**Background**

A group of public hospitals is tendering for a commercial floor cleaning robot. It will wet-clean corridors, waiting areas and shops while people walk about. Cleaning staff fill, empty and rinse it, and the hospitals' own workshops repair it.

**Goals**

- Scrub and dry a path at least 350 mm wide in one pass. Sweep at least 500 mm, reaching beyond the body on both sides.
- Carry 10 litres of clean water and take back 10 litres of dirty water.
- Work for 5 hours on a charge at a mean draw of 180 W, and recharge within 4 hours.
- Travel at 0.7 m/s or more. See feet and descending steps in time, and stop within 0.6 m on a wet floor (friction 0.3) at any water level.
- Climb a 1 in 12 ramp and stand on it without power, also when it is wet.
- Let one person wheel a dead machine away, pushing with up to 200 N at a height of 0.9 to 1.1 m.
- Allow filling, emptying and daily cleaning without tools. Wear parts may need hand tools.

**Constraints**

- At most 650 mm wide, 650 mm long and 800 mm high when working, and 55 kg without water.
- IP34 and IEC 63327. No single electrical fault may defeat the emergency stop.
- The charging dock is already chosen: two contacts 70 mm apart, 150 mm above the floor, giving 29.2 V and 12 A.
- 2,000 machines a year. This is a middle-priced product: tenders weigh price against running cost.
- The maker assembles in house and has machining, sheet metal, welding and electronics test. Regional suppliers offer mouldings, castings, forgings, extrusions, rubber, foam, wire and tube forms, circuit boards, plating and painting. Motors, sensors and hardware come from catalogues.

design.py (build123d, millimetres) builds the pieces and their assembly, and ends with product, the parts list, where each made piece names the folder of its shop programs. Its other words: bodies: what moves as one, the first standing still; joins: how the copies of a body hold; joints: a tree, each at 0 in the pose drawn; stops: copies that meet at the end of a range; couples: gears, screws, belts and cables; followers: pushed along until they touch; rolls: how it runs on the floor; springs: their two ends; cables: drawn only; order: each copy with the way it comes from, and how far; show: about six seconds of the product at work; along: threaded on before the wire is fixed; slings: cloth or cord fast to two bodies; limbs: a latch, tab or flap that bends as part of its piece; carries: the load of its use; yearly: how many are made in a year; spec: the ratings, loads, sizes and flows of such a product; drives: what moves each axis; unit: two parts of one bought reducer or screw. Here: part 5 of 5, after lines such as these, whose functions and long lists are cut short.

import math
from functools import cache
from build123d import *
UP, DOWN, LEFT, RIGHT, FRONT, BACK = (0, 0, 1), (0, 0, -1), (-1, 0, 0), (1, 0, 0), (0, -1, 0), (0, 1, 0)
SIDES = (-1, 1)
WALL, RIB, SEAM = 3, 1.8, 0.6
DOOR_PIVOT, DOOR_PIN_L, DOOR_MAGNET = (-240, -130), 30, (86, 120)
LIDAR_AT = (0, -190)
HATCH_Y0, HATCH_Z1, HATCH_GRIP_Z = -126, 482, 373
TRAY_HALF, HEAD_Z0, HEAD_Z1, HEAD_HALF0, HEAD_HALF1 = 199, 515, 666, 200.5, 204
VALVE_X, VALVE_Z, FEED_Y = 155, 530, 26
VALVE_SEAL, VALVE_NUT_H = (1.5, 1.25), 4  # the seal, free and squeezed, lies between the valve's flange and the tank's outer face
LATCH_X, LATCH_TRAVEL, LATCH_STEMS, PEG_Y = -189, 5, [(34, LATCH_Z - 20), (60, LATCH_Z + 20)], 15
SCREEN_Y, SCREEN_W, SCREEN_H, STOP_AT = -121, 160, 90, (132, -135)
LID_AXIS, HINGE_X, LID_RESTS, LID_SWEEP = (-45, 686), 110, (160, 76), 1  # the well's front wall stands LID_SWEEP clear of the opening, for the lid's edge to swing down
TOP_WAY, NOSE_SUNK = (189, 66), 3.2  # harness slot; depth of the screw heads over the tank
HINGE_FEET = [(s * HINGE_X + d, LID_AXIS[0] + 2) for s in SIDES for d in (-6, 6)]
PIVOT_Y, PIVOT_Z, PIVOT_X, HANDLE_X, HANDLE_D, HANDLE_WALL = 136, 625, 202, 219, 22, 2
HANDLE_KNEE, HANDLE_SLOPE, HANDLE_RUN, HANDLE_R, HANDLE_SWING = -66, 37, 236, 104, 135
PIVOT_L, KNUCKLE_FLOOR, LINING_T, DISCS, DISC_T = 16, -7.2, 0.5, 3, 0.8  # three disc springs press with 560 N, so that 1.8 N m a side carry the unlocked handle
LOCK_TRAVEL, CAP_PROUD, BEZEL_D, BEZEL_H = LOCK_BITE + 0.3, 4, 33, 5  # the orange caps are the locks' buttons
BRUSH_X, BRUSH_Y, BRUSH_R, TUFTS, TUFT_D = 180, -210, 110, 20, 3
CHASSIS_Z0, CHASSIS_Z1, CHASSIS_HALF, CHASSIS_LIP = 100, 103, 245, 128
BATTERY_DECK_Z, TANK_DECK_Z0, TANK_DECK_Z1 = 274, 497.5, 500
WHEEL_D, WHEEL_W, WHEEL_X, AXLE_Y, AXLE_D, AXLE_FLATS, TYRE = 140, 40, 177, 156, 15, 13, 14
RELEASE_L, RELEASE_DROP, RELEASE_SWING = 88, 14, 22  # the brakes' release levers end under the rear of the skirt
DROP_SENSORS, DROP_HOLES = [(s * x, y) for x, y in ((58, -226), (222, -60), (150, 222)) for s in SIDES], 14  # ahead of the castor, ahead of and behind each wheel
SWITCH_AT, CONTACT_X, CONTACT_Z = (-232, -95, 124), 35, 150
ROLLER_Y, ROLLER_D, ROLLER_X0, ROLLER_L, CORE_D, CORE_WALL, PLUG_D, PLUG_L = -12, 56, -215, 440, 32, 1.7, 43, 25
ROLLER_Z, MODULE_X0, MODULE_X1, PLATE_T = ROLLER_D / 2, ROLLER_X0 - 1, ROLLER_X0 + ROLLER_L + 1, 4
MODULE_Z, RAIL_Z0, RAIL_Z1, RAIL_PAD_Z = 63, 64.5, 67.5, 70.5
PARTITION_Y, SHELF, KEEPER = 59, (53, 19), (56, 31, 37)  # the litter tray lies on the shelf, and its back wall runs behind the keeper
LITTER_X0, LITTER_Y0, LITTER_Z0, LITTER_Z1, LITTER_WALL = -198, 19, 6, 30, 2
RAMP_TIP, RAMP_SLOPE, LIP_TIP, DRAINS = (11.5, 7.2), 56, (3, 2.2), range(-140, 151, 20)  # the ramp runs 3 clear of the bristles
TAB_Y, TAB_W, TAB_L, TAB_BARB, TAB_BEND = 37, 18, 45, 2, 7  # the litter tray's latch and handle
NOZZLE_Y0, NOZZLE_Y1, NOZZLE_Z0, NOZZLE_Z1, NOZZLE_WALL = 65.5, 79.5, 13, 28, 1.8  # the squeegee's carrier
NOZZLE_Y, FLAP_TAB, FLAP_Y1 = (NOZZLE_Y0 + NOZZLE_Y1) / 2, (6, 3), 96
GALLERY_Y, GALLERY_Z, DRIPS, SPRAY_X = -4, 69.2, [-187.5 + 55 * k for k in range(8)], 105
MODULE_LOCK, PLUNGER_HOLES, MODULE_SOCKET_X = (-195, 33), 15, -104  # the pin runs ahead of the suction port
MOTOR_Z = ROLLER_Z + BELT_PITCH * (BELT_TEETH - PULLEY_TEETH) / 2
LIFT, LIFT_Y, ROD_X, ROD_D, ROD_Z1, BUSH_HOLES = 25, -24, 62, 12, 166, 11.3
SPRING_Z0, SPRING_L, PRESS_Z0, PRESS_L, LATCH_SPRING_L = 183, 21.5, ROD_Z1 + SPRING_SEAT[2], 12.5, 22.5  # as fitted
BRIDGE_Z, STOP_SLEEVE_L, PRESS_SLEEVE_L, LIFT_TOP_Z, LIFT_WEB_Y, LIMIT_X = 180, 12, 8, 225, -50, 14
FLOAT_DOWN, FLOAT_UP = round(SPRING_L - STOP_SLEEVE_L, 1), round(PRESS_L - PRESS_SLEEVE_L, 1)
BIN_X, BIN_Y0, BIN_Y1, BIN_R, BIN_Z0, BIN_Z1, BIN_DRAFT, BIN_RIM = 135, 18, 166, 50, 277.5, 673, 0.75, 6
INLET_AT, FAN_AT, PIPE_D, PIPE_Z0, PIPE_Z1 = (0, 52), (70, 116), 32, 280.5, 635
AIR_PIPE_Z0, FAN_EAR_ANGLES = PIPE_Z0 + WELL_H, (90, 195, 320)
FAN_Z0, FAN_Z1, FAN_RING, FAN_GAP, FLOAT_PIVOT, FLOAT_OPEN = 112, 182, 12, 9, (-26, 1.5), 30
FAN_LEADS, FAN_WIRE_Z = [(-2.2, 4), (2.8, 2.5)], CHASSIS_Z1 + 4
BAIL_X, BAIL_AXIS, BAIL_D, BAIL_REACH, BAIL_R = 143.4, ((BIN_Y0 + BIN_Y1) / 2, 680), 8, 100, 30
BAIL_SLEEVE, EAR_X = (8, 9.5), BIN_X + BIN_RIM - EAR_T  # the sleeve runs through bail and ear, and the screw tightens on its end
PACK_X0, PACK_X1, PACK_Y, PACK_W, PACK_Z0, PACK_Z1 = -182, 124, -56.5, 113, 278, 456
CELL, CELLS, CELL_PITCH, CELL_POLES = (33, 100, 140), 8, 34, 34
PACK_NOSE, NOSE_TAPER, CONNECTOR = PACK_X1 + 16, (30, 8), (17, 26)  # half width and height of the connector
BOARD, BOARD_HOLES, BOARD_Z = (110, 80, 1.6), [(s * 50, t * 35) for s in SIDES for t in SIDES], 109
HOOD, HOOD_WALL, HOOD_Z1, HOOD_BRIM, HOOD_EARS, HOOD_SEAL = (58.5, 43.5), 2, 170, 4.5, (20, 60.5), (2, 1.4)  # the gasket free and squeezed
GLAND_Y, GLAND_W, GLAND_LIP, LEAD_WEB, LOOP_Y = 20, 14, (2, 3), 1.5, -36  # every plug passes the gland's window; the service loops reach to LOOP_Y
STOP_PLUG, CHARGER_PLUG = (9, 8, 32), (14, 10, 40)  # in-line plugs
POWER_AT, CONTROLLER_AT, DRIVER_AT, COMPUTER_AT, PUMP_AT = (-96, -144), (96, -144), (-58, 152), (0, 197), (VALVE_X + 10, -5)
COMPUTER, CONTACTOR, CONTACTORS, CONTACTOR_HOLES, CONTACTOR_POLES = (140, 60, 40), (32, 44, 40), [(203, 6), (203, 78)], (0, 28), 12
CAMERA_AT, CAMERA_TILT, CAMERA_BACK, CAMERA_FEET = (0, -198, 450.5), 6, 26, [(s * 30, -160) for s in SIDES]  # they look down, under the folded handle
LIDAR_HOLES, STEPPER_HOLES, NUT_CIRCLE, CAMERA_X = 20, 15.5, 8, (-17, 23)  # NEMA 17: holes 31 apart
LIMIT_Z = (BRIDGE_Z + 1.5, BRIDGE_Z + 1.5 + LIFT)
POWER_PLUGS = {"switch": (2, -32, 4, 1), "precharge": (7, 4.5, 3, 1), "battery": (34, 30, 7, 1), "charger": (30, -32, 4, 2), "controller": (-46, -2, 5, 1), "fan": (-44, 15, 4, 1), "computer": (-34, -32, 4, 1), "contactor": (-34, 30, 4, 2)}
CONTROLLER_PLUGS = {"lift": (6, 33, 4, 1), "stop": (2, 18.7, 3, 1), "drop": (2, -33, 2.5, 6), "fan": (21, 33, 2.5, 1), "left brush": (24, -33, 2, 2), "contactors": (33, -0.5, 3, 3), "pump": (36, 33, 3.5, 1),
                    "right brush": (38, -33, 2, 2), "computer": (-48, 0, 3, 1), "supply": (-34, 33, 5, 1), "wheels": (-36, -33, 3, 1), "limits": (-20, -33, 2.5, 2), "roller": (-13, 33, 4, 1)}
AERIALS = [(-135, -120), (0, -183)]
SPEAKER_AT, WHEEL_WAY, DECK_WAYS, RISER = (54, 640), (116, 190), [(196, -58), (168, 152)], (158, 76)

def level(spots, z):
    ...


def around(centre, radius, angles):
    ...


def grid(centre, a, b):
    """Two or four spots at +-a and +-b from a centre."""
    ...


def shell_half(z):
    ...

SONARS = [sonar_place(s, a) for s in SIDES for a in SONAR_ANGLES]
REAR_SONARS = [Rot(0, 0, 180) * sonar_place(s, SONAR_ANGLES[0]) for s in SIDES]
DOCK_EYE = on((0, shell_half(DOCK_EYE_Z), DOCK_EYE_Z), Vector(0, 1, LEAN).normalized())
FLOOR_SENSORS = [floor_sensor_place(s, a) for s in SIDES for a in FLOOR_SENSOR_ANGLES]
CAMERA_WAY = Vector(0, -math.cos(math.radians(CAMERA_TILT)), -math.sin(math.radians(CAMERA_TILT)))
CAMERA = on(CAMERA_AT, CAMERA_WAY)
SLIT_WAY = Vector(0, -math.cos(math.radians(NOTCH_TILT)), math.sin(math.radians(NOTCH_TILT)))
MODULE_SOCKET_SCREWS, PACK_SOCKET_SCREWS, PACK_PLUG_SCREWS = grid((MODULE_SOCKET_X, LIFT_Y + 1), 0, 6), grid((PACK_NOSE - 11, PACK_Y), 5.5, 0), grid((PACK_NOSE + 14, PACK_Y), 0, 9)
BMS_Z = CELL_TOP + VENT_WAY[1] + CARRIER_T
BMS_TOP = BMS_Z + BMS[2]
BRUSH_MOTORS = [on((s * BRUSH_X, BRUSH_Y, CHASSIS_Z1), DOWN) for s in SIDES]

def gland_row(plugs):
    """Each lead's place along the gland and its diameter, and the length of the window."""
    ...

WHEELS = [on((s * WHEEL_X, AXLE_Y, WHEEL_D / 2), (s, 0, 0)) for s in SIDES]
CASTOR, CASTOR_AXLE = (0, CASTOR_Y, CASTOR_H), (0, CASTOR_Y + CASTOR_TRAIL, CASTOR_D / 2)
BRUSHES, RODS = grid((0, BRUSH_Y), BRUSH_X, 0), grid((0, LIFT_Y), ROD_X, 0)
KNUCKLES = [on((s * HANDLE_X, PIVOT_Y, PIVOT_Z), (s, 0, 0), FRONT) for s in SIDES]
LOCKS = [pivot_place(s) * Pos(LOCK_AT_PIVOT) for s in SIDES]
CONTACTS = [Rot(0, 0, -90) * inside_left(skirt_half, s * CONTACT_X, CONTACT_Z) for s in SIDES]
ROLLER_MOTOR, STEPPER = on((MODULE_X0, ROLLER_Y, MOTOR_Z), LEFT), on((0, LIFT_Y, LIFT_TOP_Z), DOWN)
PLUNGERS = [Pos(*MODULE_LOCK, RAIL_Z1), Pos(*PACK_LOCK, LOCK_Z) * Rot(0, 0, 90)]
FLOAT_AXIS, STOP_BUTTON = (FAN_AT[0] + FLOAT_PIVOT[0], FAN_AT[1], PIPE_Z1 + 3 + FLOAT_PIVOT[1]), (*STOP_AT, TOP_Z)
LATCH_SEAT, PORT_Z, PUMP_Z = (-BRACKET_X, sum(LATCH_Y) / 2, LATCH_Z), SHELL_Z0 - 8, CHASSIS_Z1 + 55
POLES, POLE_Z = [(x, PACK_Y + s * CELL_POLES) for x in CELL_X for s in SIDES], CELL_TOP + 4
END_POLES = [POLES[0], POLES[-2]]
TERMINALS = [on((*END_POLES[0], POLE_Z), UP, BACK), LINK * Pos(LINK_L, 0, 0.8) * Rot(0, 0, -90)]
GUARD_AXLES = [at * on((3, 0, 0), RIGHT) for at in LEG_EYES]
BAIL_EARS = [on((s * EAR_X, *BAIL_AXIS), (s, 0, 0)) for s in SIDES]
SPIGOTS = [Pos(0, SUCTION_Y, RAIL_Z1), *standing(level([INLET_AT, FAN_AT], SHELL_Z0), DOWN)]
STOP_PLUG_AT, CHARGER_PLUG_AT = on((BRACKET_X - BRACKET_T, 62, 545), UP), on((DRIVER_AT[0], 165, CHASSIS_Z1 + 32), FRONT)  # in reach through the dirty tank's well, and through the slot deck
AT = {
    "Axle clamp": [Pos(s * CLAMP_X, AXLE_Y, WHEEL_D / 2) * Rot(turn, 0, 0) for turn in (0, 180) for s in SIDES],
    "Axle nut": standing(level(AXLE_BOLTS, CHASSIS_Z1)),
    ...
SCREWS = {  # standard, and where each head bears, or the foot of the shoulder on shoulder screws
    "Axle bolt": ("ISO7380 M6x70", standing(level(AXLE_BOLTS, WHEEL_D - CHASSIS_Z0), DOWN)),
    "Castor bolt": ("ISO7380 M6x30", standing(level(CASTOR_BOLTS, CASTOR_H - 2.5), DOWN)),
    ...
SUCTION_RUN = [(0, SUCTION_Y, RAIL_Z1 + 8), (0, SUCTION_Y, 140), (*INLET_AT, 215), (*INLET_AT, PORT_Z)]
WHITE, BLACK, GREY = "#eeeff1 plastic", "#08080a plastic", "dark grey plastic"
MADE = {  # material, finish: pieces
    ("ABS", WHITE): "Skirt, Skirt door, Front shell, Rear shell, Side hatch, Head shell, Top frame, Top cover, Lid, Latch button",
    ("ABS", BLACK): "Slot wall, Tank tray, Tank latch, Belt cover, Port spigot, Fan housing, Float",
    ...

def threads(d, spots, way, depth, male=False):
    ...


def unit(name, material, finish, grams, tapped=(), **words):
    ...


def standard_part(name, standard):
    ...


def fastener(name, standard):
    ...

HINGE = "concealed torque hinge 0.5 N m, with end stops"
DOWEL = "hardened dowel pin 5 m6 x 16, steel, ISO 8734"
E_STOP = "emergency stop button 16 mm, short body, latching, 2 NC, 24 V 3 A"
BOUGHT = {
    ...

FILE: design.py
    "Deck spacer": unit("aluminium round spacer M6 x 36, plain, outside 12", "aluminium 6061", "aluminium", 8),
    "Battery socket": unit("touch-proof blind-mate power socket 60 A with four signal contacts", "PBT", BLACK, 34, threads(4, level(PACK_SOCKET_SCREWS, PACK_Z0 + WALL), UP, 9)),
    "Battery plug": unit("blind-mate power plug 60 A with guide pins and four signal contacts, floats 2 each way", "PBT", BLACK, 42, threads(4, level(PACK_PLUG_SCREWS, BATTERY_DECK_Z), UP, 8)),
    "Computer": unit("sealed fanless navigation computer 12 V 20 W with IMU, CAN, 4G and Wi-Fi", "aluminium", "black paint", 480),
    "Cell": unit("LiFePO4 prismatic battery cell 3.2 V 36 Ah", "aluminium", "blue plastic", 860, threads(4, level(grid((0, 0), 0, CELL_POLES), CELL[2] + 4), DOWN, 8)),
    "Battery fuse": unit("bolt-down fuse link 50 A 58 V, holes 30 apart", "copper, tinned, in PA6", "green plastic", 4),
    "Fuse post": unit("insulated stud terminal M4, base 13 x 4", "PBT with a brass stud", BLACK, 2, threads(4, [(0, 0, 8)], DOWN, 8, True)),
    "Cell strap": unit("PET strapping 16 x 0.8, welded shut", "PET", "green plastic", 13, flexible=True),
    "Battery management board": unit("battery management and protection board 8S LiFePO4, 60 A, with thermistor, charge gauge, enable input and CAN", "aluminium", "aluminium", 130),
    "Depth camera": unit("time-of-flight depth camera, USB 5 V", "aluminium", "black paint", 30, threads(3, level(grid((0, 0), 8, 0), 0), UP, 7)),
    "Colour camera": unit("colour camera, USB 5 V", "aluminium", "black paint", 20, threads(3, level(grid((0, 0), 8, 0), 0), UP, 7)),
    "Ultrasonic sensor": unit("sealed ultrasonic sensor 5 V, snap-in, for a 20 mm hole", "ABS", "#dcdde0 plastic", 10),
    "Coupling socket": unit("water coupling socket with O-ring, push-in port for 8 mm tube", "acetal (POM)", BLACK, 22, threads(3, level(grid((VALVE_X, FEED_Y - 6), 11, 0), HEAD_Z0), UP, 6)),
    "Tank valve": unit("self-closing water coupling plug, 10 mm, bulkhead thread M12x1", "acetal (POM)", BLACK, 4, threads(12, [(0, 0, 0)], DOWN, 11, True)),
    "Valve seal": unit("flat sealing washer 12 x 18 x 1.5", "rubber EPDM", "black rubber", 0.3),
    "Valve nut": unit("thin panel nut M12x1, hexagon 17, 4 thick, brass", "brass", "nickel", 4.6, threads(12, [(0, 0, 0)], UP, VALVE_NUT_H)),
    "Level sensor": unit("capacitive level sensor 5 V, self-adhesive", "ABS", BLACK, 12),
    "Speaker": unit("loudspeaker 40 x 40, 4 ohm 3 W", "steel", BLACK, 32),
    "Handle bush": unit("flanged plain bush 10 x 12 x 10, flange 18, plastic", "filled pa6 with solid lubricant", GREY, 0.7),
    "Latch bush": unit("flanged plain bush 5 x 7 x 12, flange 11, plastic", "filled pa6 with solid lubricant", GREY, 0.4),
    "LED strip": unit("RGB LED strip 12 V 6 W, side-standing", "flexible circuit in PVC", "white plastic", 25, flexible=True),
    "Aerial": unit("self-adhesive 4G and Wi-Fi aerial", "polyimide", BLACK, 1),
    "Touch screen": unit("7 inch touch screen 12 V 4 W", "glass", "#8e9094 plastic", 210),
    "Emergency stop": unit(E_STOP, "PA6", BLACK, 12, threads(16, [(0, 0, 0)], DOWN, 10, True)),
    "Stop button": unit(E_STOP, "PA6", "#c01018 plastic", 5),
    "Stop nut": unit("panel nut M16x1", "brass", "nickel", 3, threads(16, [(0, 0, 0)], UP, 3)),
    "Hinge foot": unit(HINGE, "zinc", "zinc steel", 22, threads(3, [(x - HINGE_X, y - LID_AXIS[0], HEAD_Z1 + WALL - LID_AXIS[1]) for x, y in HINGE_FEET[2:]], UP, 7)),
    "Hinge flag": unit(HINGE, "steel", "zinc steel", 12),
    "Stop pin": unit(DOWEL, "hardened steel 60 HRC", "steel", 2.4),
    "Lock pin": unit(DOWEL, "hardened steel 60 HRC", "steel", 2.4),
    "Idler pin": unit("half-length grooved pin 8 x 20, stainless, ISO 8745", "stainless steel 303", "stainless steel", 8),
    "Float pin": unit("third-length grooved pin 3 x 24, stainless", "stainless steel 303", "stainless steel", 1.3),
    "Handle pin": unit("slotted spring pin ISO 8752 4 x 28, stainless", "stainless steel", "stainless steel", 1.8),
    "Disc spring": unit("disc spring DIN 2093 B20, 1.35 high when free, pressed to 1.07", "spring steel 51CrV4", "blackened steel", 1.5),
    "Friction lining": unit("friction washer 10 x 18 x 0.5, resin-bonded fibre", "phenolic laminate", "brown plastic", 0.15),
    "Bail sleeve": unit("flanged sleeve nut M5, 8 x 9.5, stainless", "stainless steel 303", "stainless steel", 3.8, threads(5, [(0, 0, 0)], UP, BAIL_SLEEVE[1] + 2)),
    "Air filter": unit("washable pleated air filter cartridge 54 x 88, 0.07 m2 of water-repellent polyester between TPE caps", "TPE", "white rubber", 40),
    **{name: standard_part(name, standard) for name, standard in {  # the 608 bearings have rubber seals
        "Cover nut": "ISO10511 M4", "Spigot insert": "INSERT M4x6", "Tray insert": "INSERT M4x6", "Plunger nut": "ISO10511 M4", "Fuse nut": "ISO10511 M4", "Door nut": "ISO7040 M5",
        "Standoff": "STANDOFF M3x12", "Axle nut": "CLINCH M6", "Castor nut": "CLINCH M6", "Deck nut": "CLINCH M4", "Contact nut": "ISO7040 M6", "Guard nut": "ISO7040 M6", "Inner ring": "BEARING 608", "Outer ring": "BEARING 608", "Magnet": "MAGNET 10x1.5",
        "Drive pin": "ISO2338 3x20", "Contact back nut": "ISO4035 M6", "Pivot washer": "ISO7089 M10", "Bail washer": "ISO7089 M5"}.items()},
    **{name: fastener(name, standard) for name, (standard, _) in SCREWS.items()},
}
COUNTS = {name: len(places) for name, places in [*AT.items(), *[(name, row[1]) for name, row in SCREWS.items()]]} | dict.fromkeys(
    ["Hub motor stator", "Drive wheel", "Brush motor", "Brush shaft", "Linear bush", "Stop sleeve", "Lift spring", "Press sleeve", "Press spring", "Guide rod", "Pulley", "Charging contact", "Contact back nut", "Contact terminal", "Contact nut",
     "Port gasket", "Cell terminal", "Pivot block", "Knuckle", "Handle bush", "Pivot cap", "Handle pin", "Aerial", "Hinge foot", "Hinge flag"], 2)


def names(text):
    """Copies from a list of names: a name without a number stands for all its copies."""
    return [copy for name in text.split(", ") for copy in ([name] if name[-1].isdigit() or name[0] == "@" else [f"{name}-{k + 1}" for k in range(COUNTS.get(name, 1))])]


def join(first, second, how):
    """Joins copies in pairs, or each of the first to the one second."""
    a, b = names(first), names(second)
    return [[copy, b[k * len(b) // len(a)], how] for k, copy in enumerate(a)]


def put(text, way=None, travel=60, **words):
    return {"put": names(text), **({"from": [round(v, 4) for v in way], "travel": travel} if way else {}), **words}


def along_axis(name, places, travel, sense=1):
    """Each copy comes in along its own axis; those that come the same way go in one step."""
    ways = {}
    for copy, at in zip(names(name), places):
        ways.setdefault(tuple(round(sense * v, 4) + 0.0 for v in at.z_axis.direction), []).append(copy)
    return [put(", ".join(copies), way, travel) for way, copies in ways.items()]


def drive_in(text):
    return [step for name in text.split(", ") for step in along_axis(name, SCREWS[name][1], float(SCREWS[name][0].split("x")[1]) + 12)]


def group(name, steps, way, travel, **words):
    return [{"group": name, "steps": steps}, put("@" + name, way, travel, **words)]


def joint(name, kind, parent, at, axis, span=None, **words):
    return {"name": name, "type": kind, "on": parent, "moves": name, "at": list(at), "axis": list(axis), **({"range": list(span)} if span else {}), **words}


def stop(name, at, text):
    return {"joint": name, "at": at, "between": names(text)}


def motor(name, text, rated, peak, speed, brake=False):
    return {"joint": name, "by": names(text), "rated": rated, "peak": peak, "speed": speed, "brake": brake}


def some(name, first, last):
    return ", ".join(names(name)[first - 1:last])


TUFT_SETS = [", ".join(names("Tuft")[k * TUFTS:(k + 1) * TUFTS]) for k in (0, 1)]
BODIES = {
    "frame": "Chassis", "left wheel": "Drive wheel-1", "right wheel": "Drive wheel-2", "castor swivel": "Castor fork", "castor wheel": "Castor wheel",
    "left guard": "Guard roller-1", "right guard": "Guard roller-2", "left release": "Brake release lever-1", "right release": "Brake release lever-2",
    "left brush": "Brush shaft-1, Brush hub-1, Hub screw-1, " + TUFT_SETS[0], "right brush": "Brush shaft-2, Brush hub-2, Hub screw-2, " + TUFT_SETS[1],
    "lift": "Lift bridge, Lead nut, Nut screw, Stop sleeve", "lift screw": "Lead screw",
    "module float": "Module rail, Guide rod, Rod screw, Spring post, Spring washer, Press sleeve, Port spigot-1, Spigot screw, Spigot insert-1, Spigot insert-2, Plunger body-1, Module lock screw, Plunger nut, "
                    "Module gasket, Module socket, Socket screw, Spray fitting, Spray hose, Gallery plug",
    "module lock": "Plunger pin-1",
    "module": "Module housing, Squeegee carrier, Squeegee boot, Front blade, Rear blade, Blade strip, Blade screw, End flap, Drive plate, Drive plate screw, Belt cover, Belt cover screw, End cap, End cap screw, Idler pin, Bearing sleeve, "
              "Sleeve screw, Outer ring-1, Outer ring-2, Inner ring-3, Lip seal, Roller motor, Motor screw, Belt",
    "roller": "Spindle, Drive pin, Inner ring-1, Inner ring-2, Outer ring-3, Pulley spacer, Pulley-1, Pulley screw-1, Roller core, Strip brush, Roller pad, Roller sleeve, Drive plug, Idler plug",
    "roller motor": "Roller motor shaft, Pulley-2, Pulley screw-2", "litter tray": "Litter tray, Litter lip",
    "door": "Skirt door, Magnet-1", "hatch": "Side hatch, " + some("Magnet", 2, 6),
    "battery": "Battery tray, Tray insert, Cell mat, Cell, Cell pad, End plate, Cell strap, Busbar, Cell terminal, Terminal screw, Battery fuse, Fuse post, Fuse nut, Board carrier, Battery management board, Battery socket, "
               "Battery socket screw, Battery cover, Battery cover screw, Cover nut, Plunger body-2, Battery lock screw", "battery lock": "Plunger pin-2",
    "tank latch": "Tank latch, Latch button", "clean tank": "Clean tank, Clean tank top, Tank grip, Tank valve, Valve seal, Valve nut, Filler bung",
    "dirty tank": "Dirty tank, Bail sleeve, Bail washer, Bail screw, Baffle, Baffle tie, Air filter, Standpipe, Air pipe, Debris basket, Float seat, Float pin, Tank cover, Cover gasket", "float": "Float", "bail": "Bail",
    "handle": "Handle, Knuckle, Handle bush, Friction lining, Cap bezel, Handle pin",
    "left button": "Pivot cap-1", "right button": "Pivot cap-2", "left lock": "Lock pin-1", "right lock": "Lock pin-2", "lid": "Lid, Hinge flag, Lid screw", "stop button": "Stop button",
}
JOINS = [
    ("Tuft", "Brush hub-1, Brush hub-2", "press"),  # the tufting machine drives each in with a wire staple
    ("Main switch", "Chassis", "snap"), ("Fan liner, Fan grommet", "Fan housing", "glue"),
    ("Hood gasket", "Power hood, Controller hood", "glue"), ("Power gland", "Power hood", "press"), ("Controller gland", "Controller hood", "press"), ("Charger lead plug", "Wheel driver", "glue"), ("Stop lead plug", "Right bracket", "glue"),
    ("Squeegee boot, End flap", "Squeegee carrier", "press"), ("Litter lip", "Litter tray", "clamp"),
    ("Spigot insert", "Port spigot", "press"), ("Tray insert", "Battery tray", "press"),  # set in hot
    ("Axle nut, Castor nut", "Chassis", "press"), ("Deck nut", "Battery deck", "press"), ("Standoff", "Board tray", "press"),  # self-clinching: the sheet flows into their undercuts
    # The water tubes are held by the collets of push-in ports
    ("Pump tube", "Water pump", "press"), ("Pump tube, Feed tube", "Strainer", "press"), ("Feed tube", "Coupling socket", "press"), ("Spray hose", "Water pump", "press"), ("Spray hose", "Spray fitting", "press"),
    ("Hose clip-1, Hose clip-3", "Fan hose", "clamp"), ("Hose clip-2", "Suction hose", "clamp"), ("Fan ring-1", "Chassis", "glue"), ("Fan ring-2", "Fan housing", "glue"), ("Fan ring-2", "Suction fan", "glue"),
    ("Fan hose", "Fan housing", "clamp"), ("Fan hose", "Port spigot-3", "clamp"), ("Suction hose", "Port spigot-2", "clamp"),  # by the hose clips
    ("Module gasket", "Module rail", "glue"), ("Outer ring-1, Outer ring-2, Lip seal", "Bearing sleeve", "press"), ("Drive pin", "Spindle", "press"), ("Idler pin", "End cap", "press"),
    ("Drive plug, Idler plug", "Roller core", "press"), ("Outer ring-3", "Idler plug", "press"), ("Roller pad", "Roller core", "glue"), ("Roller sleeve", "Drive plug, Idler plug", "glue"),
    ("Magnet-1", "Skirt door", "glue"), (some("Magnet", 2, 6), "Side hatch", "glue"), ("Strike plate-1", "Skirt", "glue"), ("Strike plate-2, Strike plate-3, Camera window", "Front shell", "glue"),

    (some("Ultrasonic sensor", 1, 4), "Front shell", "snap"), ("Ultrasonic sensor-5, Ultrasonic sensor-6, Dock receiver", "Rear shell", "snap"), ("Port gasket", "Battery deck", "glue"),
    ("Cell mat", "Battery tray", "glue"), ("Fuse post", f"Cell-{CELLS - 1}", "glue"),
    (some("Cell pad", 1, CELLS), "Cell", "glue"), (some("Cell pad", 2, CELLS + 1), "Cell", "glue"), ("Cell pad-1", "End plate-1", "glue"), (f"Cell pad-{CELLS + 1}", "End plate-2", "glue"),  # the pads stick on both faces
    ("Cell strap", "End plate-1", "tie"), ("Cell strap", "End plate-2", "tie"),
    ("Level sensor-1", "Tank tray", "glue"), ("Level sensor-2, LED strip, Aerial, Light ring", "Top frame", "glue"), ("Latch button", "Tank latch", "glue"), ("Latch bush", "Left bracket", "glue"), ("Speaker", "Head shell", "glue"),
    ("Stop pin", "Pivot block", "press"), ("Handle bush", "Knuckle", "press"), ("Friction lining", "Knuckle", "glue"), ("Cap bezel", "Knuckle", "press"), ("Handle pin", "Knuckle", "press"), ("Screen gasket", "Top cover", "glue"), ("Touch screen", "Screen gasket", "glue"),
    ("Clean tank top, Tank grip", "Clean tank", "weld"),  # on a hot plate; the 0.8 that melts is left off
    ("Filler bung", "Clean tank top", "press"), ("Float seat", "Air pipe", "press"), ("Air filter, Cover gasket", "Dirty tank", "press"),  # pushed in and pulled out by hand
    ("Standpipe, Air pipe", "Dirty tank", "weld"),  # spun into their sockets from above, one at a time
    ("Baffle", "Baffle tie", "weld"), ("Baffle", "Dirty tank", "rests"), ("Debris basket", "Standpipe", "rests"), ("Float pin", "Float seat", "press"), ("Cover gasket", "Tank cover", "glue"),
]


def brush_steps(k):
    tufts = [step for n in range(k * TUFTS, (k + 1) * TUFTS) for step in along_axis(f"Tuft-{n + 1}", [AT["Tuft"][n]], 15)]
    return group(f"brush {k + 1}", [put(f"Brush hub-{k + 1}"), *tufts], DOWN, 30)


def hood_steps(k, hood):
    return group(hood.lower(), [put(hood), put(f"Hood gasket-{k + 1}", DOWN, 10)], UP, 70)


def board_steps(k, board):
    four = lambda name: ", ".join(names(name)[4 * k:4 * k + 4])
    return group(board.lower(), [put(f"Board tray-{k + 1}"), put(four("Standoff"), DOWN, 15), put(board, UP, 20), put(four("Board screw"), UP, 18)], DOWN, 50)


def pivot_steps(k):
    out = Vector(SIDES[k], 0, 0)
    return [*group(f"pivot {k + 1}", [put(f"Pivot block-{k + 1}"), put(f"Stop pin-{k + 1}", out, 15)], out, 40), put(f"Lock spring-{k + 1}", out, 30), put(f"Lock pin-{k + 1}", out, 15),
            *group(f"knuckle {k + 1}", [put(f"Knuckle-{k + 1}"), put(f"Handle bush-{k + 1}", out, 35), put(f"Friction lining-{k + 1}", -out, 8)], out, 20),
            put(f"Pivot washer-{k + 1}", out, 20), *[put(f"Disc spring-{DISCS * k + n + 1}", out, 20) for n in range(DISCS)]]


def spigot_steps(k, travel):
    return group(f"spigot {k + 1}", [put(f"Port spigot-{k + 1}"), put(some("Spigot insert", 2 * k + 1, 2 * k + 2), -SPIGOTS[k].z_axis.direction, 10)], UP, travel)


def stack_steps():
    row = [name for k in range(1, CELLS + 1) for name in (f"Cell pad-{k}", f"Cell-{k}")] + [f"Cell pad-{CELLS + 1}", "End plate-2"]
    return group("cell stack", [put("End plate-1"), *[put(name, RIGHT, 10) for name in row], put("Cell strap", in_place="wound")], UP, 20)


ORDER = [
    put("Chassis"), put("Axle nut, Castor nut, Grommet, Low post", UP, 20), *drive_in("Low post screw"),
    put("Axle clamp-1, Axle clamp-2", DOWN, 30), put("Hub motor stator, Drive wheel, Brake release lever", DOWN, 170), put("Axle clamp-3, Axle clamp-4", DOWN, 30), *drive_in("Axle bolt"),
    put("Guard leg", DOWN, 20), *drive_in("Guard screw"), *along_axis("Guard roller", GUARD_AXLES, 20), *drive_in("Guard axle"), *along_axis("Guard nut", AT["Guard nut"], 12),
    put("Brush motor, Brush shaft", UP, 30), put("Drop sensor", DOWN, 20), *drive_in("Brush motor screw, Sensor screw"), put("Linear bush", UP, 20), *drive_in("Bush screw"),
    *group("rail", [put("Module rail"), put("Guide rod, Module socket, Spray fitting", UP, 20), *spigot_steps(0, 20), put("Plunger body-1, Plunger pin-1", UP, 20),
                    *drive_in("Rod screw, Module lock screw, Socket screw, Spigot screw, Gallery plug"), put("Plunger nut", UP, 12), put("Module gasket", DOWN, 12)], DOWN, 110),
    put("Castor spacer", DOWN, 20), put("Castor plate, Castor fork, Castor wheel", DOWN, 30), *drive_in("Castor bolt"),
    put("Spring washer-3, Spring washer-4", UP, 10), put("Press sleeve", UP, 15), put("Press spring", UP, 20),
    *group("lift", [put("Lift bracket"), put("Lift motor, Lead screw", UP, 110), *drive_in("Stepper screw"), put("Limit switch", BACK, 8), *drive_in("Limit screw"),
                    put("Lift bridge", DOWN, 70), put("Lead nut", DOWN, 70), *drive_in("Nut screw")], UP, 100),
    put("Stop sleeve", UP, 20), put("Lift spring", UP, 25), put("Spring washer-1, Spring washer-2", UP, 10), *drive_in("Spring post"),
    *hood_steps(0, "Power hood"), *hood_steps(1, "Controller hood"), *drive_in("Hood screw"),
    put("Wheel driver, Water pump", UP, 30), put("Charger lead plug", UP, 15), put("Main switch", LEFT, 30), put("Fan ring-1", UP, 20),
    *group("fan housing", [put("Fan housing"), put("Fan ring-2, Fan liner", DOWN, 100), put("Suction fan", DOWN, 100), put("Fan grommet", DOWN, 15)], UP, 100), *drive_in("Chassis screw"),
    put("Pump tube, Spray hose, Fan hose, Suction hose", UP, 30), put("Hose clip-1", UP, 70), put("Hose clip-2, Hose clip-3", UP, 30), *spigot_steps(1, 30), *spigot_steps(2, 30),
    *group("module", [
        put("Module housing"),
        *group("squeegee", [put("Squeegee carrier"), put("Squeegee boot", UP, 15), put("Rear blade", BACK, 15), put("Front blade", FRONT, 20), put("Blade strip", BACK, 20),
                            put("End flap-1", LEFT, 10), put("End flap-2", RIGHT, 10)], BACK, 50), *drive_in("Blade screw"),
        *group("roller drive", [
            put("Bearing sleeve"), put("Inner ring-2, Outer ring-2", LEFT, 25), put("Inner ring-1, Outer ring-1", LEFT, 25), put("Lip seal", RIGHT, 15),
            *group("spindle", [put("Spindle"), put("Drive pin", FRONT, 25)], RIGHT, 55), put("Drive plate", LEFT, 30), put("Roller motor, Roller motor shaft", RIGHT, 30), *drive_in("Sleeve screw, Motor screw"),
            put("Pulley spacer", LEFT, 30), put("Pulley", LEFT, 25), *drive_in("Pulley screw"), put("Belt", in_place="wound")], LEFT, 110),
        *drive_in("Drive plate screw"), put("Belt cover", LEFT, 30), *drive_in("Belt cover screw"),
        *group("roller", [put("Roller core"), put("Strip brush", RIGHT, 400), *[put(copy, at.y_axis.direction, 20) for copy, at in zip(names("Roller pad"), AT["Roller pad"])], put("Drive plug", LEFT, 25), put("Idler plug", RIGHT, 20),
                          put("Roller sleeve-1", LEFT, 30), put("Roller sleeve-2", RIGHT, 30), put("Inner ring-3, Outer ring-3", RIGHT, 15)], RIGHT, 450),
        *group("litter tray", [put("Litter tray"), put("Litter lip", (0, *around((0, 0), -1, [RAMP_SLOPE])[0]), 12)], RIGHT, 480),
        *group("end cap", [put("End cap"), put("Idler pin", LEFT, 25)], RIGHT, 20), *drive_in("End cap screw")], LEFT, 500, aside={"Plunger pin-1": [0, 0, 6]}),
    # The harness is laid in and its plugs go down through the hoods' windows; the boards are plugged below the chassis and lifted in.
    *[put(copy, UP, 15) for copy in names("Power gland, Controller gland")], *board_steps(0, "Power board"), *board_steps(1, "Controller board"), *drive_in("Board tray screw"),
    *group("door", [put("Skirt door"), put("Magnet-1", RIGHT, 10)], LEFT, 40), *drive_in("Door pivot"), put("Door nut", DOWN, 15),
    *group("skirt", [*group("slot", [put("Slot deck"), put("Lidar", DOWN, 40), put("Slot wall, Deck grommet-1, Deck grommet-2", UP, 20), *drive_in("Lidar screw, Slot wall screw")], None, 0), put("Skirt", DOWN, 30), *drive_in("Skirt screw"),
                     *along_axis("Charging contact", CONTACTS, 20, -1), *[step for name in ("Contact back nut", "Contact terminal", "Contact nut") for step in along_axis(name, CONTACTS, 20)]], UP, 400),
    put("Strike plate-1", RIGHT, 15), put("Deck spacer", UP, 40),
    *group("battery deck", [put("Battery deck"), put("Deck nut", DOWN, 10), put("High post, Battery rail, Battery plug, Contactor, Floor sensor, Computer, Port gasket, Deck grommet-3, Deck grommet-4", UP, 20),
                            *drive_in("High post screw, Battery plug screw, Battery deck screw")], UP, 170), *drive_in("Deck bolt, Port screw"), put("Strainer", UP, 15), put("Feed tube", UP, 15),
    *group("tank deck", [*group("cameras", [put("Camera bracket"), put("Depth camera, Colour camera", CAMERA_WAY, 20), *drive_in("Camera screw")], None, 0), put("Tank deck", UP, 20), *drive_in("Camera bracket screw")], UP, 90),
    *drive_in("Tank deck screw"),
    *group("front shell", [put("Front shell"), put("Camera window", -SLIT_WAY, 10), put("Strike plate-2, Strike plate-3", RIGHT, 15), *along_axis("Ultrasonic sensor", SONARS, 25)], FRONT, 280),
    *group("rear shell", [put("Rear shell"), *along_axis("Ultrasonic sensor-5, Ultrasonic sensor-6, Dock receiver", [*REAR_SONARS, DOCK_EYE], 25)], BACK, 260),
    *group("tray", [put("Tank tray"), put("Coupling socket, Level sensor-1", UP, 20), *drive_in("Coupling screw")], UP, 30), *drive_in("Tray screw"),
    put("Left bracket, Right bracket", UP, 30), put("Bracket screw", UP, 190), put("Riser grommet", UP, 12), put("Stop lead plug", LEFT, 15), put("Latch bush, Latch spring", LEFT, 30), put("Tank latch", LEFT, 30),
    *group("head", [put("Head shell"), put("Speaker", RIGHT, 8)], BACK, 220, aside={"Tank latch-1": [LATCH_TRAVEL, 0, 0]}), *drive_in("Head screw"), put("Latch button", LEFT, 15),
    *pivot_steps(0), *pivot_steps(1), *drive_in("Pivot screw, Handle pivot"), *along_axis("Pivot cap", KNUCKLES, 32), *along_axis("Cap bezel", KNUCKLES, 12),
    *group("top", [put("Top frame"), put("LED strip, Aerial, Light ring", UP, 30), put("Level sensor-2", DOWN, 20),
                   *group("top cover", [put("Top cover"), put("Screen gasket", DOWN, 30), put("Touch screen", DOWN, 30), put("Emergency stop, Stop button", UP, 30), put("Stop nut", DOWN, 30)], UP, 30), *drive_in("Top cover screw")], UP, 30),
    *drive_in("Top frame screw"),
    *group("dirty tank", [put("Dirty tank"), put("Standpipe", UP, 400), put("Air pipe", UP, 300), put("Air filter", DOWN, 95), put("Bail", UP, 20), *along_axis("Bail sleeve", BAIL_EARS, 15), *along_axis("Bail washer", BAIL_EARS, 10, -1), *drive_in("Bail screw"),
                          *group("baffles", [put("Baffle tie"), put("Baffle-1", LEFT, 10), put("Baffle-2", RIGHT, 10)], UP, 400),
                          put("Debris basket", UP, 90), *group("float", [put("Float seat"), put("Float", (Rot(0, -FLOAT_OPEN, 0) * Pos(UP)).position, 60), put("Float pin", FRONT, 30)], UP, 90),
                          *group("tank cover", [put("Tank cover"), put("Cover gasket", DOWN, 45)], UP, 60)], UP, 430),
    *group("lid", [put("Lid"), put("Hinge foot, Hinge flag", DOWN, 20), *drive_in("Lid screw")], UP, 30), *drive_in("Hinge screw"),
    *group("clean tank", [put("Clean tank"), put("Tank grip-1, Valve seal", BACK, 30), put("Tank valve", BACK, 30), put("Tank grip-2", FRONT, 30), put("Valve nut", FRONT, 15), put("Clean tank top", UP, 20), put("Filler bung", UP, 20)], FRONT, 230,
           aside=dict.fromkeys(names("Tank latch, Latch button"), [LATCH_TRAVEL, 0, 0])),
    put("Handle", FRONT, 60), put("Handle pin", UP, 35),
    *group("battery", [put("Battery tray"), put("Tray insert, Cell mat, Battery socket", UP, 20), *drive_in("Battery socket screw"), *stack_steps(),
                       put("Busbar, Cell terminal-1, Fuse post, Board carrier", UP, 20), put("Battery management board", UP, 20), put("Battery fuse", UP, 12), put("Cell terminal-2", UP, 12), put("Fuse nut", UP, 12),
                       *drive_in("Terminal screw"), put("Battery cover", UP, 180), *drive_in("Battery cover screw"), put("Cover nut", UP, 12)], LEFT, 400),
    put("Plunger body-2, Plunger pin-2", path=[[0, 0, 15], [-90, 0, 0]]), *drive_in("Battery lock screw"),
    *group("hatch", [put("Side hatch"), put(some("Magnet", 2, 6), RIGHT, 15)], LEFT, 40),
    *brush_steps(0), *brush_steps(1), *drive_in("Hub screw"),
]


def cable(d, *points, body="frame", ends_on=None, finish="black rubber"):
    """A cable along straight runs, bent at 3.3 diameters."""
    spots = [Vector(p) for p in points]
    ways = [(b - a).normalized() for a, b in zip(spots, spots[1:])]
    marks = [(spots[0], ways[0])]
    for p, a, b in zip(spots[1:], ways, ways[1:]):
        reach = 3.3 * d * math.tan(math.radians(a.get_angle(b)) / 2)
        marks += [(p - a * reach, a), (p + b * reach, b)]
    through = [[body, [round(v, 1) for v in p], [round(v, 3) for v in way]] for p, way in marks + [(spots[-1], ways[-1])]]
    through[-1][0] = ends_on or body
    return {"d": d, "finish": finish, "through": through}


def rising(at, z0, z1):
    return [(*at, z0), (*at, z1)]


def from_board(at, plugs, name, z, k):
    """From a plug through a service loop, which lets the board drop out of the chassis, and up through the gland."""
    (x, y, d, count), out = plugs[name], gland_row(plugs)[0][name, k][0]
    x, top = x + (k - (count - 1) / 2) * (d + LEAD_WEB), HOOD_Z1 - HOOD_WALL - GLAND_LIP[1] - 3.4 * d
    loop = [(x, y), *([(x, LOOP_Y)] if y > LOOP_Y + 10 else []), (out, y if y < LOOP_Y + 10 else LOOP_Y), (out, GLAND_Y)]
    return local(Pos(at), (x, y, BOARD_Z + BOARD[2]), *level(loop, top), (out, GLAND_Y, z))


def power(plug, z, k=0):
    return from_board(POWER_AT, POWER_PLUGS, plug, z, k)


def control(plug, z, k=0):
    return from_board(CONTROLLER_AT, CONTROLLER_PLUGS, plug, z, k)


def computer(x, y, z):
    return rising((COMPUTER_AT[0] + x, COMPUTER_AT[1] + y), BATTERY_DECK_Z + COMPUTER[2], z)


def contactor(k, x, y, z):
    return rising((CONTACTORS[k][0] + x, CONTACTORS[k][1] + y), BATTERY_DECK_Z + CONTACTOR[2] + (6 if y else 0), z)


def deck_way(k, x, y, z0, z1):
    return rising((DECK_WAYS[k][0] + x, DECK_WAYS[k][1] + y), z0, z1)


def to_computer(x, y, low, port):
    """From the front of the lower bay, between the lift and the pump, and up through the rear grommets."""
    return [(88, -70, low), (88, 40, low), *deck_way(1, x, y, low, 335), *computer(port, 8, 335)[::-1]]


def round_the_tank(side, port, z):
    return [*computer(side * port, -14, z), (side * 110, COMPUTER_AT[1] - 14, z), (side * 186, 118, z)]


def to_the_front(k, *tail):
    """From the computer, along the right side, and across between the battery and the front posts."""
    z, x = 358 + 5 * k, Vector(tail[0]).X
    return [*round_the_tank(1, 64 - 4.5 * k, z), (186, -125, z), *([(x, -125, z)] if x < 170 else []), *tail]


def up_the_head(side, y, z):
    """From a height z beside the high posts, through the tank deck and the bracket's foot."""
    return [(side * 186, y, z), (side * RISER[0], y, z + 20)]


def into_top(y, x, z):
    """Out through the right bracket's window, and up into the room behind the light ring."""
    return [(RISER[0], y, 545), (TOP_WAY[0], y + 16, 590), (TOP_WAY[0], y - 10, 635), (TOP_WAY[0], y - 10, z), (x, 0, z)]


def local(place, *points):
    return [(place * Pos(p)).position for p in points]


RED, YELLOW = "red rubber", "yellow rubber"
DRIVER_TOP, FAN_NOTCH_Y, PLUG_TOP, PLUG_X, SOCKET_X = CHASSIS_Z1 + 32, FAN_AT[1] - 55, PACK_Z0 + WALL + CONNECTOR[1], PACK_NOSE + 12, PACK_X1 - 8
FAN_WIRES = [[(FAN_AT[0] + x, 18, FAN_WIRE_Z), (FAN_AT[0] + x, FAN_NOTCH_Y, FAN_WIRE_Z), (FAN_AT[0] + x, FAN_AT[1] - 40, FAN_Z0 + 4)] for x, _ in FAN_LEADS]
DROP_RUNS = [(182, [(52, -204)]), (186, [(66, -204)]), (195, [(-160, -102)]), (182, [(205, -140)]), (214, [(-118, -100), (-118, 205)]), (218, [(-118, -100), (-118, 205)])]
CABLES = [
    cable(7, (PACK_NOSE + 24, PACK_Y, 298), *deck_way(0, -8, PACK_Y - DECK_WAYS[0][1], 298, 200), (188, -104, 200), *power("battery", 200)[::-1], finish=RED),
    cable(6, *rising((PLUG_X + 6, PACK_Y + 8), PLUG_TOP, 345), *contactor(0, 0, -CONTACTOR_POLES, 345)[::-1], finish=RED),
    cable(6, *contactor(0, 0, CONTACTOR_POLES, 345), *contactor(1, -3, -CONTACTOR_POLES, 345)[::-1], finish=RED),
    cable(6, *contactor(1, -3, CONTACTOR_POLES, 345), *deck_way(1, 6, -5, 345, 212), (60, 165, 212), *rising((-30, 165), DRIVER_TOP, 212)[::-1], finish=RED),
    cable(6, *rising((PLUG_X - 6, PACK_Y + 8), PLUG_TOP, 332), (177, -10, 332), (177, 118, 332), *deck_way(1, -2, -8, 332, 204), (60, 155, 204), *rising((-30, 155), DRIVER_TOP, 204)[::-1]),
    *[cable(4, *contactor(1, 3, s * CONTACTOR_POLES, 354 + 2.5 * s), *deck_way(0, 3 + 3 * s, 7 - 2 * s, 354 + 2.5 * s, 211 + 2.5 * s), (196, -108, 211 + 2.5 * s), *power("contactor", 211 + 2.5 * s, k)[::-1], finish=RED) for k, s in enumerate(SIDES)],
    *[cable(3, *contactor(k, 11, 0, 328 + 5 * k), *deck_way(0, 10 - 2 * k, -1 - 6 * k, 328 + 5 * k, 190 + 4 * k), (200, -135, 190 + 4 * k), *control("contactors", 190 + 4 * k, k)[::-1]) for k in (0, 1)],
    cable(3, *control("contactors", 205, 2), (0, -104, 205), *power("precharge", 205)[::-1]),
    cable(4, (SWITCH_AT[0] + 21, *SWITCH_AT[1:]), (-180, *SWITCH_AT[1:]), (-180, -150, 187), *power("switch", 187)[::-1]),
    *[cable(4, *local(at, (0, 21.5, 5.5), (0, 45, 7)), *local(CHARGER_PLUG_AT, (3 * s, 60, -48 - 4 * s), (3 * s, 5, -20), (3 * s, 5, 0))) for s, at in zip(SIDES, CONTACTS)],
    *[cable(4, *local(CHARGER_PLUG_AT, (3 * s, 5, CHARGER_PLUG[2]), (3 * s, 5, 60)), (-84 + 2.5 * s, 50, 195), (-84 + 2.5 * s, -70, 195), *power("charger", 195, k)[::-1]) for k, s in enumerate(SIDES)],
    cable(3, *control("wheels", 189), (-76, -95, 189), *rising((-92, 105), DRIVER_TOP, 189)[::-1]),
    *[cable(5, *rising((DRIVER_AT[0] + 15 * s, WHEEL_WAY[1]), DRIVER_TOP, 160), *rising((s * WHEEL_WAY[0], WHEEL_WAY[1]), 160, WHEEL_D / 2), (s * 78, WHEEL_WAY[1], WHEEL_D / 2), (s * 78, AXLE_Y, WHEEL_D / 2),
            (s * (WHEEL_X - 49), AXLE_Y, WHEEL_D / 2)) for s in SIDES],
    *[cable(2, *control(plug, 188 + 2 * t, k), (100, -175, 188 + 2 * t), *local(at, (11 * t, -7, CHASSIS_Z1 - 188 - 2 * t), (11 * t, -7, -60.8))) for plug, at in zip(("left brush", "right brush"), BRUSH_MOTORS) for k, t in enumerate(SIDES)],
    cable(3.5, *control("pump", 186), (172, -100, 186), *rising((175, -32), CHASSIS_Z1 + 45, 186)[::-1]),
    cable(4, *power("fan", 187), (84, -90, 187), (84, 5, 187), *FAN_WIRES[0], finish=RED),
    cable(2.5, *control("fan", 182), (91, -60, 182), (91, 10, 182), *FAN_WIRES[1]),
    cable(4, *control("roller", 192), (40, -88, 192), (-108, -88, 182), (-108, -70, 210), *rising((MODULE_SOCKET_X - 3, LIFT_Y + 1), MOTOR_Z + 10, 210)[::-1], ends_on="module float"),
    cable(4, *control("lift", 229), (0, -85, 229), (0, LIFT_Y - 21.15, 229)),
    *[cable(2.5, *control("limits", z, k), (45, -70, z), (45, LIFT_WEB_Y + 5, z), (LIMIT_X + 7, LIFT_WEB_Y + 5, z)) for k, z in enumerate(LIMIT_Z)],
    *[cable(2.5, *control("drop", z, k), *level(run, z), *rising(at, CHASSIS_Z0, z)[::-1]) for k, (at, (z, run)) in enumerate(zip(DROP_SENSORS, DROP_RUNS))],
    cable(5, *power("controller", 191), (0, -112, 191), *control("supply", 191)[::-1], finish=RED),
    cable(4, *power("computer", 220), *to_computer(-8, 0, 220, 46), finish=RED),
    cable(3, *control("computer", 215), *to_computer(-4, 7, 215, 53)),
    cable(3, (25, LIDAR_AT[1], 225), (88, LIDAR_AT[1], 225), *to_computer(4, 7, 225, 60)),
    cable(3, *control("stop", 184), (197, -100, 184), *deck_way(0, 1, -10, 184, 420), *up_the_head(1, 73, 440), (RISER[0], 73, 512), *local(STOP_PLUG_AT, (-4, 0, -12), (-4, 0, 0)), finish=YELLOW),
    cable(3, *local(STOP_PLUG_AT, (-4, 0, STOP_PLUG[2]), (-4, 0, 46), (-6, 24, 52)), (TOP_WAY[0], 88, 610), (TOP_WAY[0], 63, 640), (TOP_WAY[0], 63, 677), (192, 0, 677), (190, -112, 677), (STOP_AT[0] + 7.5, STOP_AT[1], 677), finish=YELLOW),
    cable(3, *round_the_tank(1, 68, 352), (186, PACK_Y - 9, 352), *rising((PLUG_X, PACK_Y - 9), 352, PLUG_TOP)),
    *[cable(3, *to_the_front(k, *local(at, (0, 0, -42), (0, 0, -18)))) for k, at in enumerate(SONARS)],
    *[cable(2.5, *to_the_front(4 + k, *local(at, (0, 34, 6), (0, 14, 6)))) for k, at in enumerate(FLOOR_SENSORS)],
    *[cable(3.5, *to_the_front(8 + k, *local(CAMERA, (s * 62, 0, 10 - CAMERA_BACK), (x, 0, 10 - CAMERA_BACK)))) for k, (s, x) in enumerate(zip(SIDES, (CAMERA_X[0] - 22, CAMERA_X[1] + 15)))],
    *[cable(3, *local(at, (0, 0, -18), (0, 0, -42)), (math.copysign(98, at.position.X), 193, 328), *computer(math.copysign(64, at.position.X), 20, 328)[::-1]) for at in REAR_SONARS],
    cable(2.5, *local(DOCK_EYE, (0, 0, -18), (0, 0, -32)), computer(0, 0, 0)[0]),
    cable(4, *round_the_tank(1, 16, 420), *up_the_head(1, 68.5, 420), *into_top(68.5, 186, 684), (186, -104, 684), (SCREEN_W / 2, -104, 684)),
    cable(2.5, *round_the_tank(1, 11, 426), *up_the_head(1, 77, 448), *into_top(77, 193, 675), (197, -30, 675)),
    *[cable(1.5, *round_the_tank(1, 7 - 3 * k, 430 + 3 * k), *up_the_head(1, 81 + 3 * k, 455), *into_top(81 + 3 * k, 185 + 2 * k, 673), (185 + 2 * k, -96 - 3 * k, 673), (100, -104 - 3 * k, 673), (84, y + 12, 673), (x + 45, y, 673),
            (x + 20, y, HEAD_Z1 + WALL + 1)) for k, (x, y) in enumerate(AERIALS)],
    cable(2.5, *round_the_tank(-1, 30, 430), *up_the_head(-1, 83, 457), (-RISER[0], 83, 580), (-187, 88, 610), (-187, 88, SPEAKER_AT[1]), (-187, SPEAKER_AT[0] + 11, SPEAKER_AT[1])),
    *[cable(2.5, *round_the_tank(-1, 50 - 10 * k, 420 + 5 * k), *up_the_head(-1, 69 + 8 * k, 445 + 5 * k), (-RISER[0], 69 + 8 * k, z), (-152, 12, z), (-112, 12, z)) for k, z in enumerate((555, 626))],
    cable(4, (END_POLES[0][0], END_POLES[0][1] + 21.5, POLE_Z + 2.5), (END_POLES[0][0], PACK_Y + 3, POLE_Z + 2.5), (-126, PACK_Y + 3, BMS_Z + 7), (-110, PACK_Y + 3, BMS_Z + 7), body="battery"),
    cable(4, *local(TERMINALS[1], (21.5, 0, 2.5), (30, 0, 2.5)), (SOCKET_X, PACK_Y + 20, 438), *rising((SOCKET_X, PACK_Y + 7), 320, PLUG_TOP), body="battery", finish=RED),
    cable(4, (40, PACK_Y - 7, BMS_Z + 7), *rising((SOCKET_X, PACK_Y - 7), BMS_Z + 7, PLUG_TOP), body="battery"),
    cable(2, *rising((34, PACK_Y), BMS_TOP, BMS_TOP + 7), *rising((SOCKET_X, PACK_Y), BMS_TOP + 7, PLUG_TOP), body="battery"),
    *[cable(1.2, *rising((x * 0.55 - 14, PACK_Y + math.copysign(18, y - PACK_Y)), BMS_TOP, BMS_TOP + 6), *rising((x, y), BMS_TOP + 6, z), body="battery")
      for x, y, z in [at.position + Vector(0, 0, 2) for at in AT["Busbar"]] + [(*END_POLES[1], POLE_Z + 2.5)]],
]

HANDS = ("left", "right")
UNLOCKED = {f"{side} button": LOCK_TRAVEL for side in HANDS}

product = {
    "name": "Commercial floor cleaning robot",
    "yearly": 2000,
    "pieces": {name: {"folder": name.lower().replace(" ", "_"), "material": material, "finish": finish} for (material, finish), text in MADE.items() for name in text.split(", ")} | BOUGHT,
    "bodies": {body: names(text) for body, text in BODIES.items()},
    "joins": [pair for row in JOINS for pair in join(*row)],
    "joints": [
        joint("left wheel", "hinge", "frame", WHEELS[0].position, RIGHT),
        joint("right wheel", "hinge", "frame", WHEELS[1].position, RIGHT),
        joint("castor swivel", "hinge", "frame", CASTOR, UP),
        joint("castor wheel", "hinge", "castor swivel", CASTOR_AXLE, RIGHT),
        joint("left guard", "hinge", "frame", GUARD_AXLES[0].position, RIGHT),
        joint("right guard", "hinge", "frame", GUARD_AXLES[1].position, RIGHT),
        joint("left release", "hinge", "frame", WHEELS[0].position, LEFT, (0, RELEASE_SWING), holds_by=names("Brake release lever-1, Hub motor stator-1")),
        joint("right release", "hinge", "frame", WHEELS[1].position, LEFT, (0, RELEASE_SWING), holds_by=names("Brake release lever-2, Hub motor stator-2")),
        joint("left brush", "hinge", "frame", BRUSH_MOTORS[0].position, UP),
        joint("right brush", "hinge", "frame", BRUSH_MOTORS[1].position, DOWN),
        joint("lift", "slide", "frame", (0, LIFT_Y, BRIDGE_Z), UP, (0, LIFT)),
        joint("lift screw", "hinge", "frame", STEPPER.position, DOWN),
        joint("module float", "slide", "lift", (0, LIFT_Y, BRIDGE_Z), UP, (-FLOAT_DOWN, FLOAT_UP), after={"lift": FLOAT_DOWN}),
        joint("module lock", "slide", "module float", PLUNGERS[0].position, UP, (0, 6), holds_by=names("Plunger pin-1, Plunger body-1")),
        joint("module", "slide", "module float", (0, 0, MODULE_Z), LEFT, (0, 500), comes_out=True, after={"door": 90, "module lock": 6}),
        joint("roller", "hinge", "module", (0, ROLLER_Y, ROLLER_Z), RIGHT),
        joint("litter tray", "slide", "module", (0, *SHELF), LEFT, (0, 500), comes_out=True, after={"litter latch": TAB_BEND}),
        joint("roller motor", "hinge", "module", ROLLER_MOTOR.position, RIGHT),
        joint("door", "hinge", "frame", (*DOOR_PIVOT, CHASSIS_Z1), UP, (0, 90), holds_by=names("Magnet-1, Strike plate-1")),
        joint("hatch", "slide", "frame", (-shell_half(HATCH_GRIP_Z), HATCH_Y0 / 2, HATCH_GRIP_Z), LEFT, (0, 450), loose=True),
        joint("battery", "slide", "frame", (0, PACK_Y, PACK_Z0), LEFT, (0, 400), comes_out=True, after={"hatch": 450, "battery lock": 6}),
        joint("battery lock", "slide", "battery", PLUNGERS[1].position, UP, (0, 6), holds_by=names("Plunger pin-2, Plunger body-2")),
        joint("handle", "hinge", "frame", (0, PIVOT_Y, PIVOT_Z), LEFT, (0, HANDLE_SWING), after=UNLOCKED, holds_by=names("Friction lining-1, Pivot block-1")),
        *[joint(f"{side} button", "slide", "handle", at.position, -at.z_axis.direction, (0, LOCK_TRAVEL)) for side, at in zip(HANDS, KNUCKLES)],
        *[joint(f"{side} lock", "slide", "frame", at.position, -at.z_axis.direction, (0, LOCK_TRAVEL)) for side, at in zip(HANDS, LOCKS)],
        joint("tank latch", "slide", "frame", LATCH_SEAT, RIGHT, (0, LATCH_TRAVEL)),
        joint("clean tank", "slide", "frame", (0, -100, HEAD_Z0), FRONT, (0, 230), comes_out=True, after={"handle": HANDLE_SWING, "tank latch": LATCH_TRAVEL}),
        joint("lid", "hinge", "frame", (0, *LID_AXIS), RIGHT, (0, 90), holds_by=names("Hinge flag-1, Hinge foot-1")),
        joint("dirty tank", "slide", "frame", (0, (BIN_Y0 + BIN_Y1) / 2, BIN_Z1), UP, (0, 430), comes_out=True, after={"lid": 90}, holds_by="hand"),  # its weight keeps it in
        joint("float", "hinge", "dirty tank", FLOAT_AXIS, BACK, (0, FLOAT_OPEN), holds_by="load"),
        joint("bail", "hinge", "dirty tank", (0, *BAIL_AXIS), LEFT, (0, 160), after={"lid": 90}, holds_by="hand"),
        joint("stop button", "slide", "frame", STOP_BUTTON, DOWN, (0, 2.5), holds_by=names("Stop button, Emergency stop")),
    ],
    "stops": [stop("dirty tank", 0, "Dirty tank, Battery deck"), stop("handle", 0, "Knuckle-1, Stop pin-1"), stop("handle", HANDLE_SWING, "Knuckle-1, Stop pin-1"), stop("door", 90, "Skirt door, Chassis"), stop("float", FLOAT_OPEN, "Float, Float seat"),
              stop("module float", -FLOAT_DOWN, "Spring washer-1, Stop sleeve-1"), stop("module float", FLOAT_UP, "Press sleeve-1, Lift bridge"), stop("tank latch", LATCH_TRAVEL, "Tank latch, Left bracket"),
              stop("litter tray", 0, "Litter tray, End cap"), *[stop(f"{side} button", at, f"Pivot cap-{k + 1}, {name}-{k + 1}") for k, side in enumerate(HANDS) for at, name in ((0, "Cap bezel"), (LOCK_TRAVEL, "Handle pivot"))]],
    "followers": [{"joint": f"{side} lock", "between": [f"{name}-{k + 1}" for name in ("Lock pin", "Pivot cap", "Knuckle")], "toward": -1} for k, side in enumerate(HANDS)],
    "limbs": [{"name": "litter latch", "of": "Litter tray-1", "box": [[LITTER_X0 - TAB_L - 1, TAB_Y - TAB_W, LITTER_Z1 - 8], [LITTER_X0 - 0.5, TAB_Y + TAB_W, LITTER_Z1 + 3]],
               "at": [LITTER_X0, TAB_Y, LITTER_Z1 - LITTER_WALL / 2], "axis": list(FRONT), "range": [0, TAB_BEND]}],
    "couples": [{"follows": "lift screw", "drive": "lift", "ratio": 180, "between": names("Lead screw, Lead nut"), "unit": True},
                {"follows": "roller motor", "drive": "roller", "between": names("Pulley-2, Pulley-1"), "belt": "Belt-1"}],
    # The blades take 12 N. The roller bears on the floor with 40 N when the lift is right down, and with 20 N when the lift stands 4.7 higher.
    "springs": [{"copy": f"Lift spring-{k + 1}", "from": ["lift", [*at, SPRING_Z0]], "to": ["module float", [*at, SPRING_Z0 + SPRING_L]]} for k, at in enumerate(RODS)]
               + [{"copy": f"Press spring-{k + 1}", "from": ["module float", [*at, PRESS_Z0]], "to": ["lift", [*at, PRESS_Z0 + PRESS_L]]} for k, at in enumerate(RODS)]
               + [{"copy": f"Lock spring-{k + 1}", "from": ["frame", list(at.position)], "to": [f"{side} lock", list(AT["Lock pin"][k].position)]} for k, (side, at) in enumerate(zip(HANDS, LOCKS))]
               + [{"copy": "Latch spring-1", "from": ["frame", list(LATCH_SEAT)], "to": ["tank latch", [LATCH_SEAT[0] - LATCH_SPRING_L, *LATCH_SEAT[1:]]]},
                  {"copy": "Suction hose-1", "from": ["module float", list(SUCTION_RUN[0])], "to": ["frame", list(SUCTION_RUN[-1])]}],  # the hose stretches, and its lower cuff is pushed onto the rail's spigot
    "slings": [["Spray hose-1", "frame", "module float"]],  # the hose bends in its loop and is never taut
    "rolls": {"along": list(FRONT), "wheels": [["left wheel", "Drive wheel-1"], ["right wheel", "Drive wheel-2"], ["castor wheel", "Castor wheel-1"]]},

    "drives": [motor("left wheel", "Hub motor stator-1, Drive wheel-1", 5, 12, 655, brake=True), motor("right wheel", "Hub motor stator-2, Drive wheel-2", 5, 12, 655, brake=True),
               motor("left brush", "Brush motor-1, Brush shaft-1", 0.35, 1.2, 600), motor("right brush", "Brush motor-2, Brush shaft-2", 0.35, 1.2, 600),
               motor("roller", "Roller motor, Roller motor shaft", 1, 2, 2700), motor("lift", "Lift motor, Lead screw", 120, 120, 10)],
    # Rails. Battery: 25.6 V, 36 Ah, 43 A at the most through its 50 A fuse and 60 A protection board, which keeps the socket dead until the plug bridges its enable contacts and reports the charge by CAN;
    #   29.2 V, 12 A from the charging contacts through an ideal diode and the power board's 20 A fuse.
    #   Drive rail, 25.6 V, 41 A at the most, behind two contactors in series. Each coil is fed through the main switch, its own contact of the stop button and a MOSFET of the controller, which
    #     closes the second when a 10 ohm resistor across it has charged the rail, and refuses to start if a mirror contact shows a weld. The resistor lies behind a slow 0.75 A fuse and
    #     a relay, whose coil is fed through the second contact of the stop button: either channel alone makes the rail dead.
    #     10 mm2 leads -> wheel driver (15 A a side) -> one cable to each hub motor with its Hall sensors, encoder and brake coil; without this rail the springs apply both brakes
    #       (to wheel a dead robot, push both release levers down and draw the module out through the door)
    #     power board -> 10 A fuse -> suction fan (6 A, own driver); 10 A fuse -> controller board (5 A)
    #   Logic rail, behind a 5 A fuse and the main switch only: 25.6 V for the controller's own 5 V and 3.3 V and the contactor coils; 12 V, 5 A from the converter for the computer and all that it feeds (3.7 A).
    # Controller board: MOSFETs for both brush motors (1 A, each with a shunt and a resettable fuse) and the pump (0.5 A); stepper driver for the lift (1.3 A); supply, speed and tacho of
    #   the roller motor (2.5 A); speed of the fan; inputs for both limit switches, six drop sensors, the stop button, the mirror contacts, the drive rail and the dock; CAN to the wheel driver and the computer.
    # Computer: lidar, both cameras, four floor sensors, six ultrasonic sensors, dock receiver, battery gauge, two level sensors, screen, LED strip, speaker and two aerials.
    # Mean draw while scrubbing: fan 70 W (9 l/s), roller 32, wheels 30, computer and sensors 30, brakes 6, coils 6, brushes and pump 6; 180 W from 922 Wh is 5.1 h.
    # The floor sensors see a step or a foot 0.2 to 1.4 m ahead of the skirt. From 0.8 m/s the robot stops in 0.3 m on a wet floor (friction 0.3), also with its clean tank full. The drop sensors back them up at a crawl.
    "cables": CABLES,
    "carries": [{"on": names(tank), "newtons": 100} for tank in ("Clean tank", "Dirty tank")],  # 10 litres each
    "order": ORDER,
    "show": [{"light": True, "seconds": 0.4},
             {"move": {"roll": 520, "left brush": 1080, "right brush": 1080, "roller": 3600}, "seconds": 2.6, "steady": True},
             {"move": {"lift": LIFT}, "seconds": 1},
             {"move": {"roll": 0}, "seconds": 1.4},
             {"move": {"lift": 0, **UNLOCKED}, "seconds": 0.5},
             {"move": {"handle": HANDLE_SWING, "lid": 90}, "seconds": 1},
             {"move": {"handle": 0, "lid": 0}, "seconds": 0.8},
             {"move": dict.fromkeys(UNLOCKED, 0), "seconds": 0.2}],
    "spec": {"size": [None, None, 708], "grams": 41000, "volts": 25.6, "watts": 180, "ip": 34, "run_hours": 5,
             "flows": [{"of": "water", "bar": 1, "in": [VALVE_X, 14, VALVE_Z], "out": [SPRAY_X, GALLERY_Y, GALLERY_Z], "bore": 2.5},
                       {"of": "air", "bar": 0.2, "in": [0, NOZZLE_Y, NOZZLE_Z0 + 2], "out": [*FAN_AT, AIR_PIPE_Z0 - 2], "open": {"float": 0}, "shut": {"float": FLOAT_OPEN}, "bore": 10},  # up to the filter
                       {"of": "air", "bar": 0.2, "in": [*FAN_AT, BIN_Z0 + 2], "out": [*FAN_AT, FAN_Z1 + 12], "bore": 10}]},  # and from its clean side
}
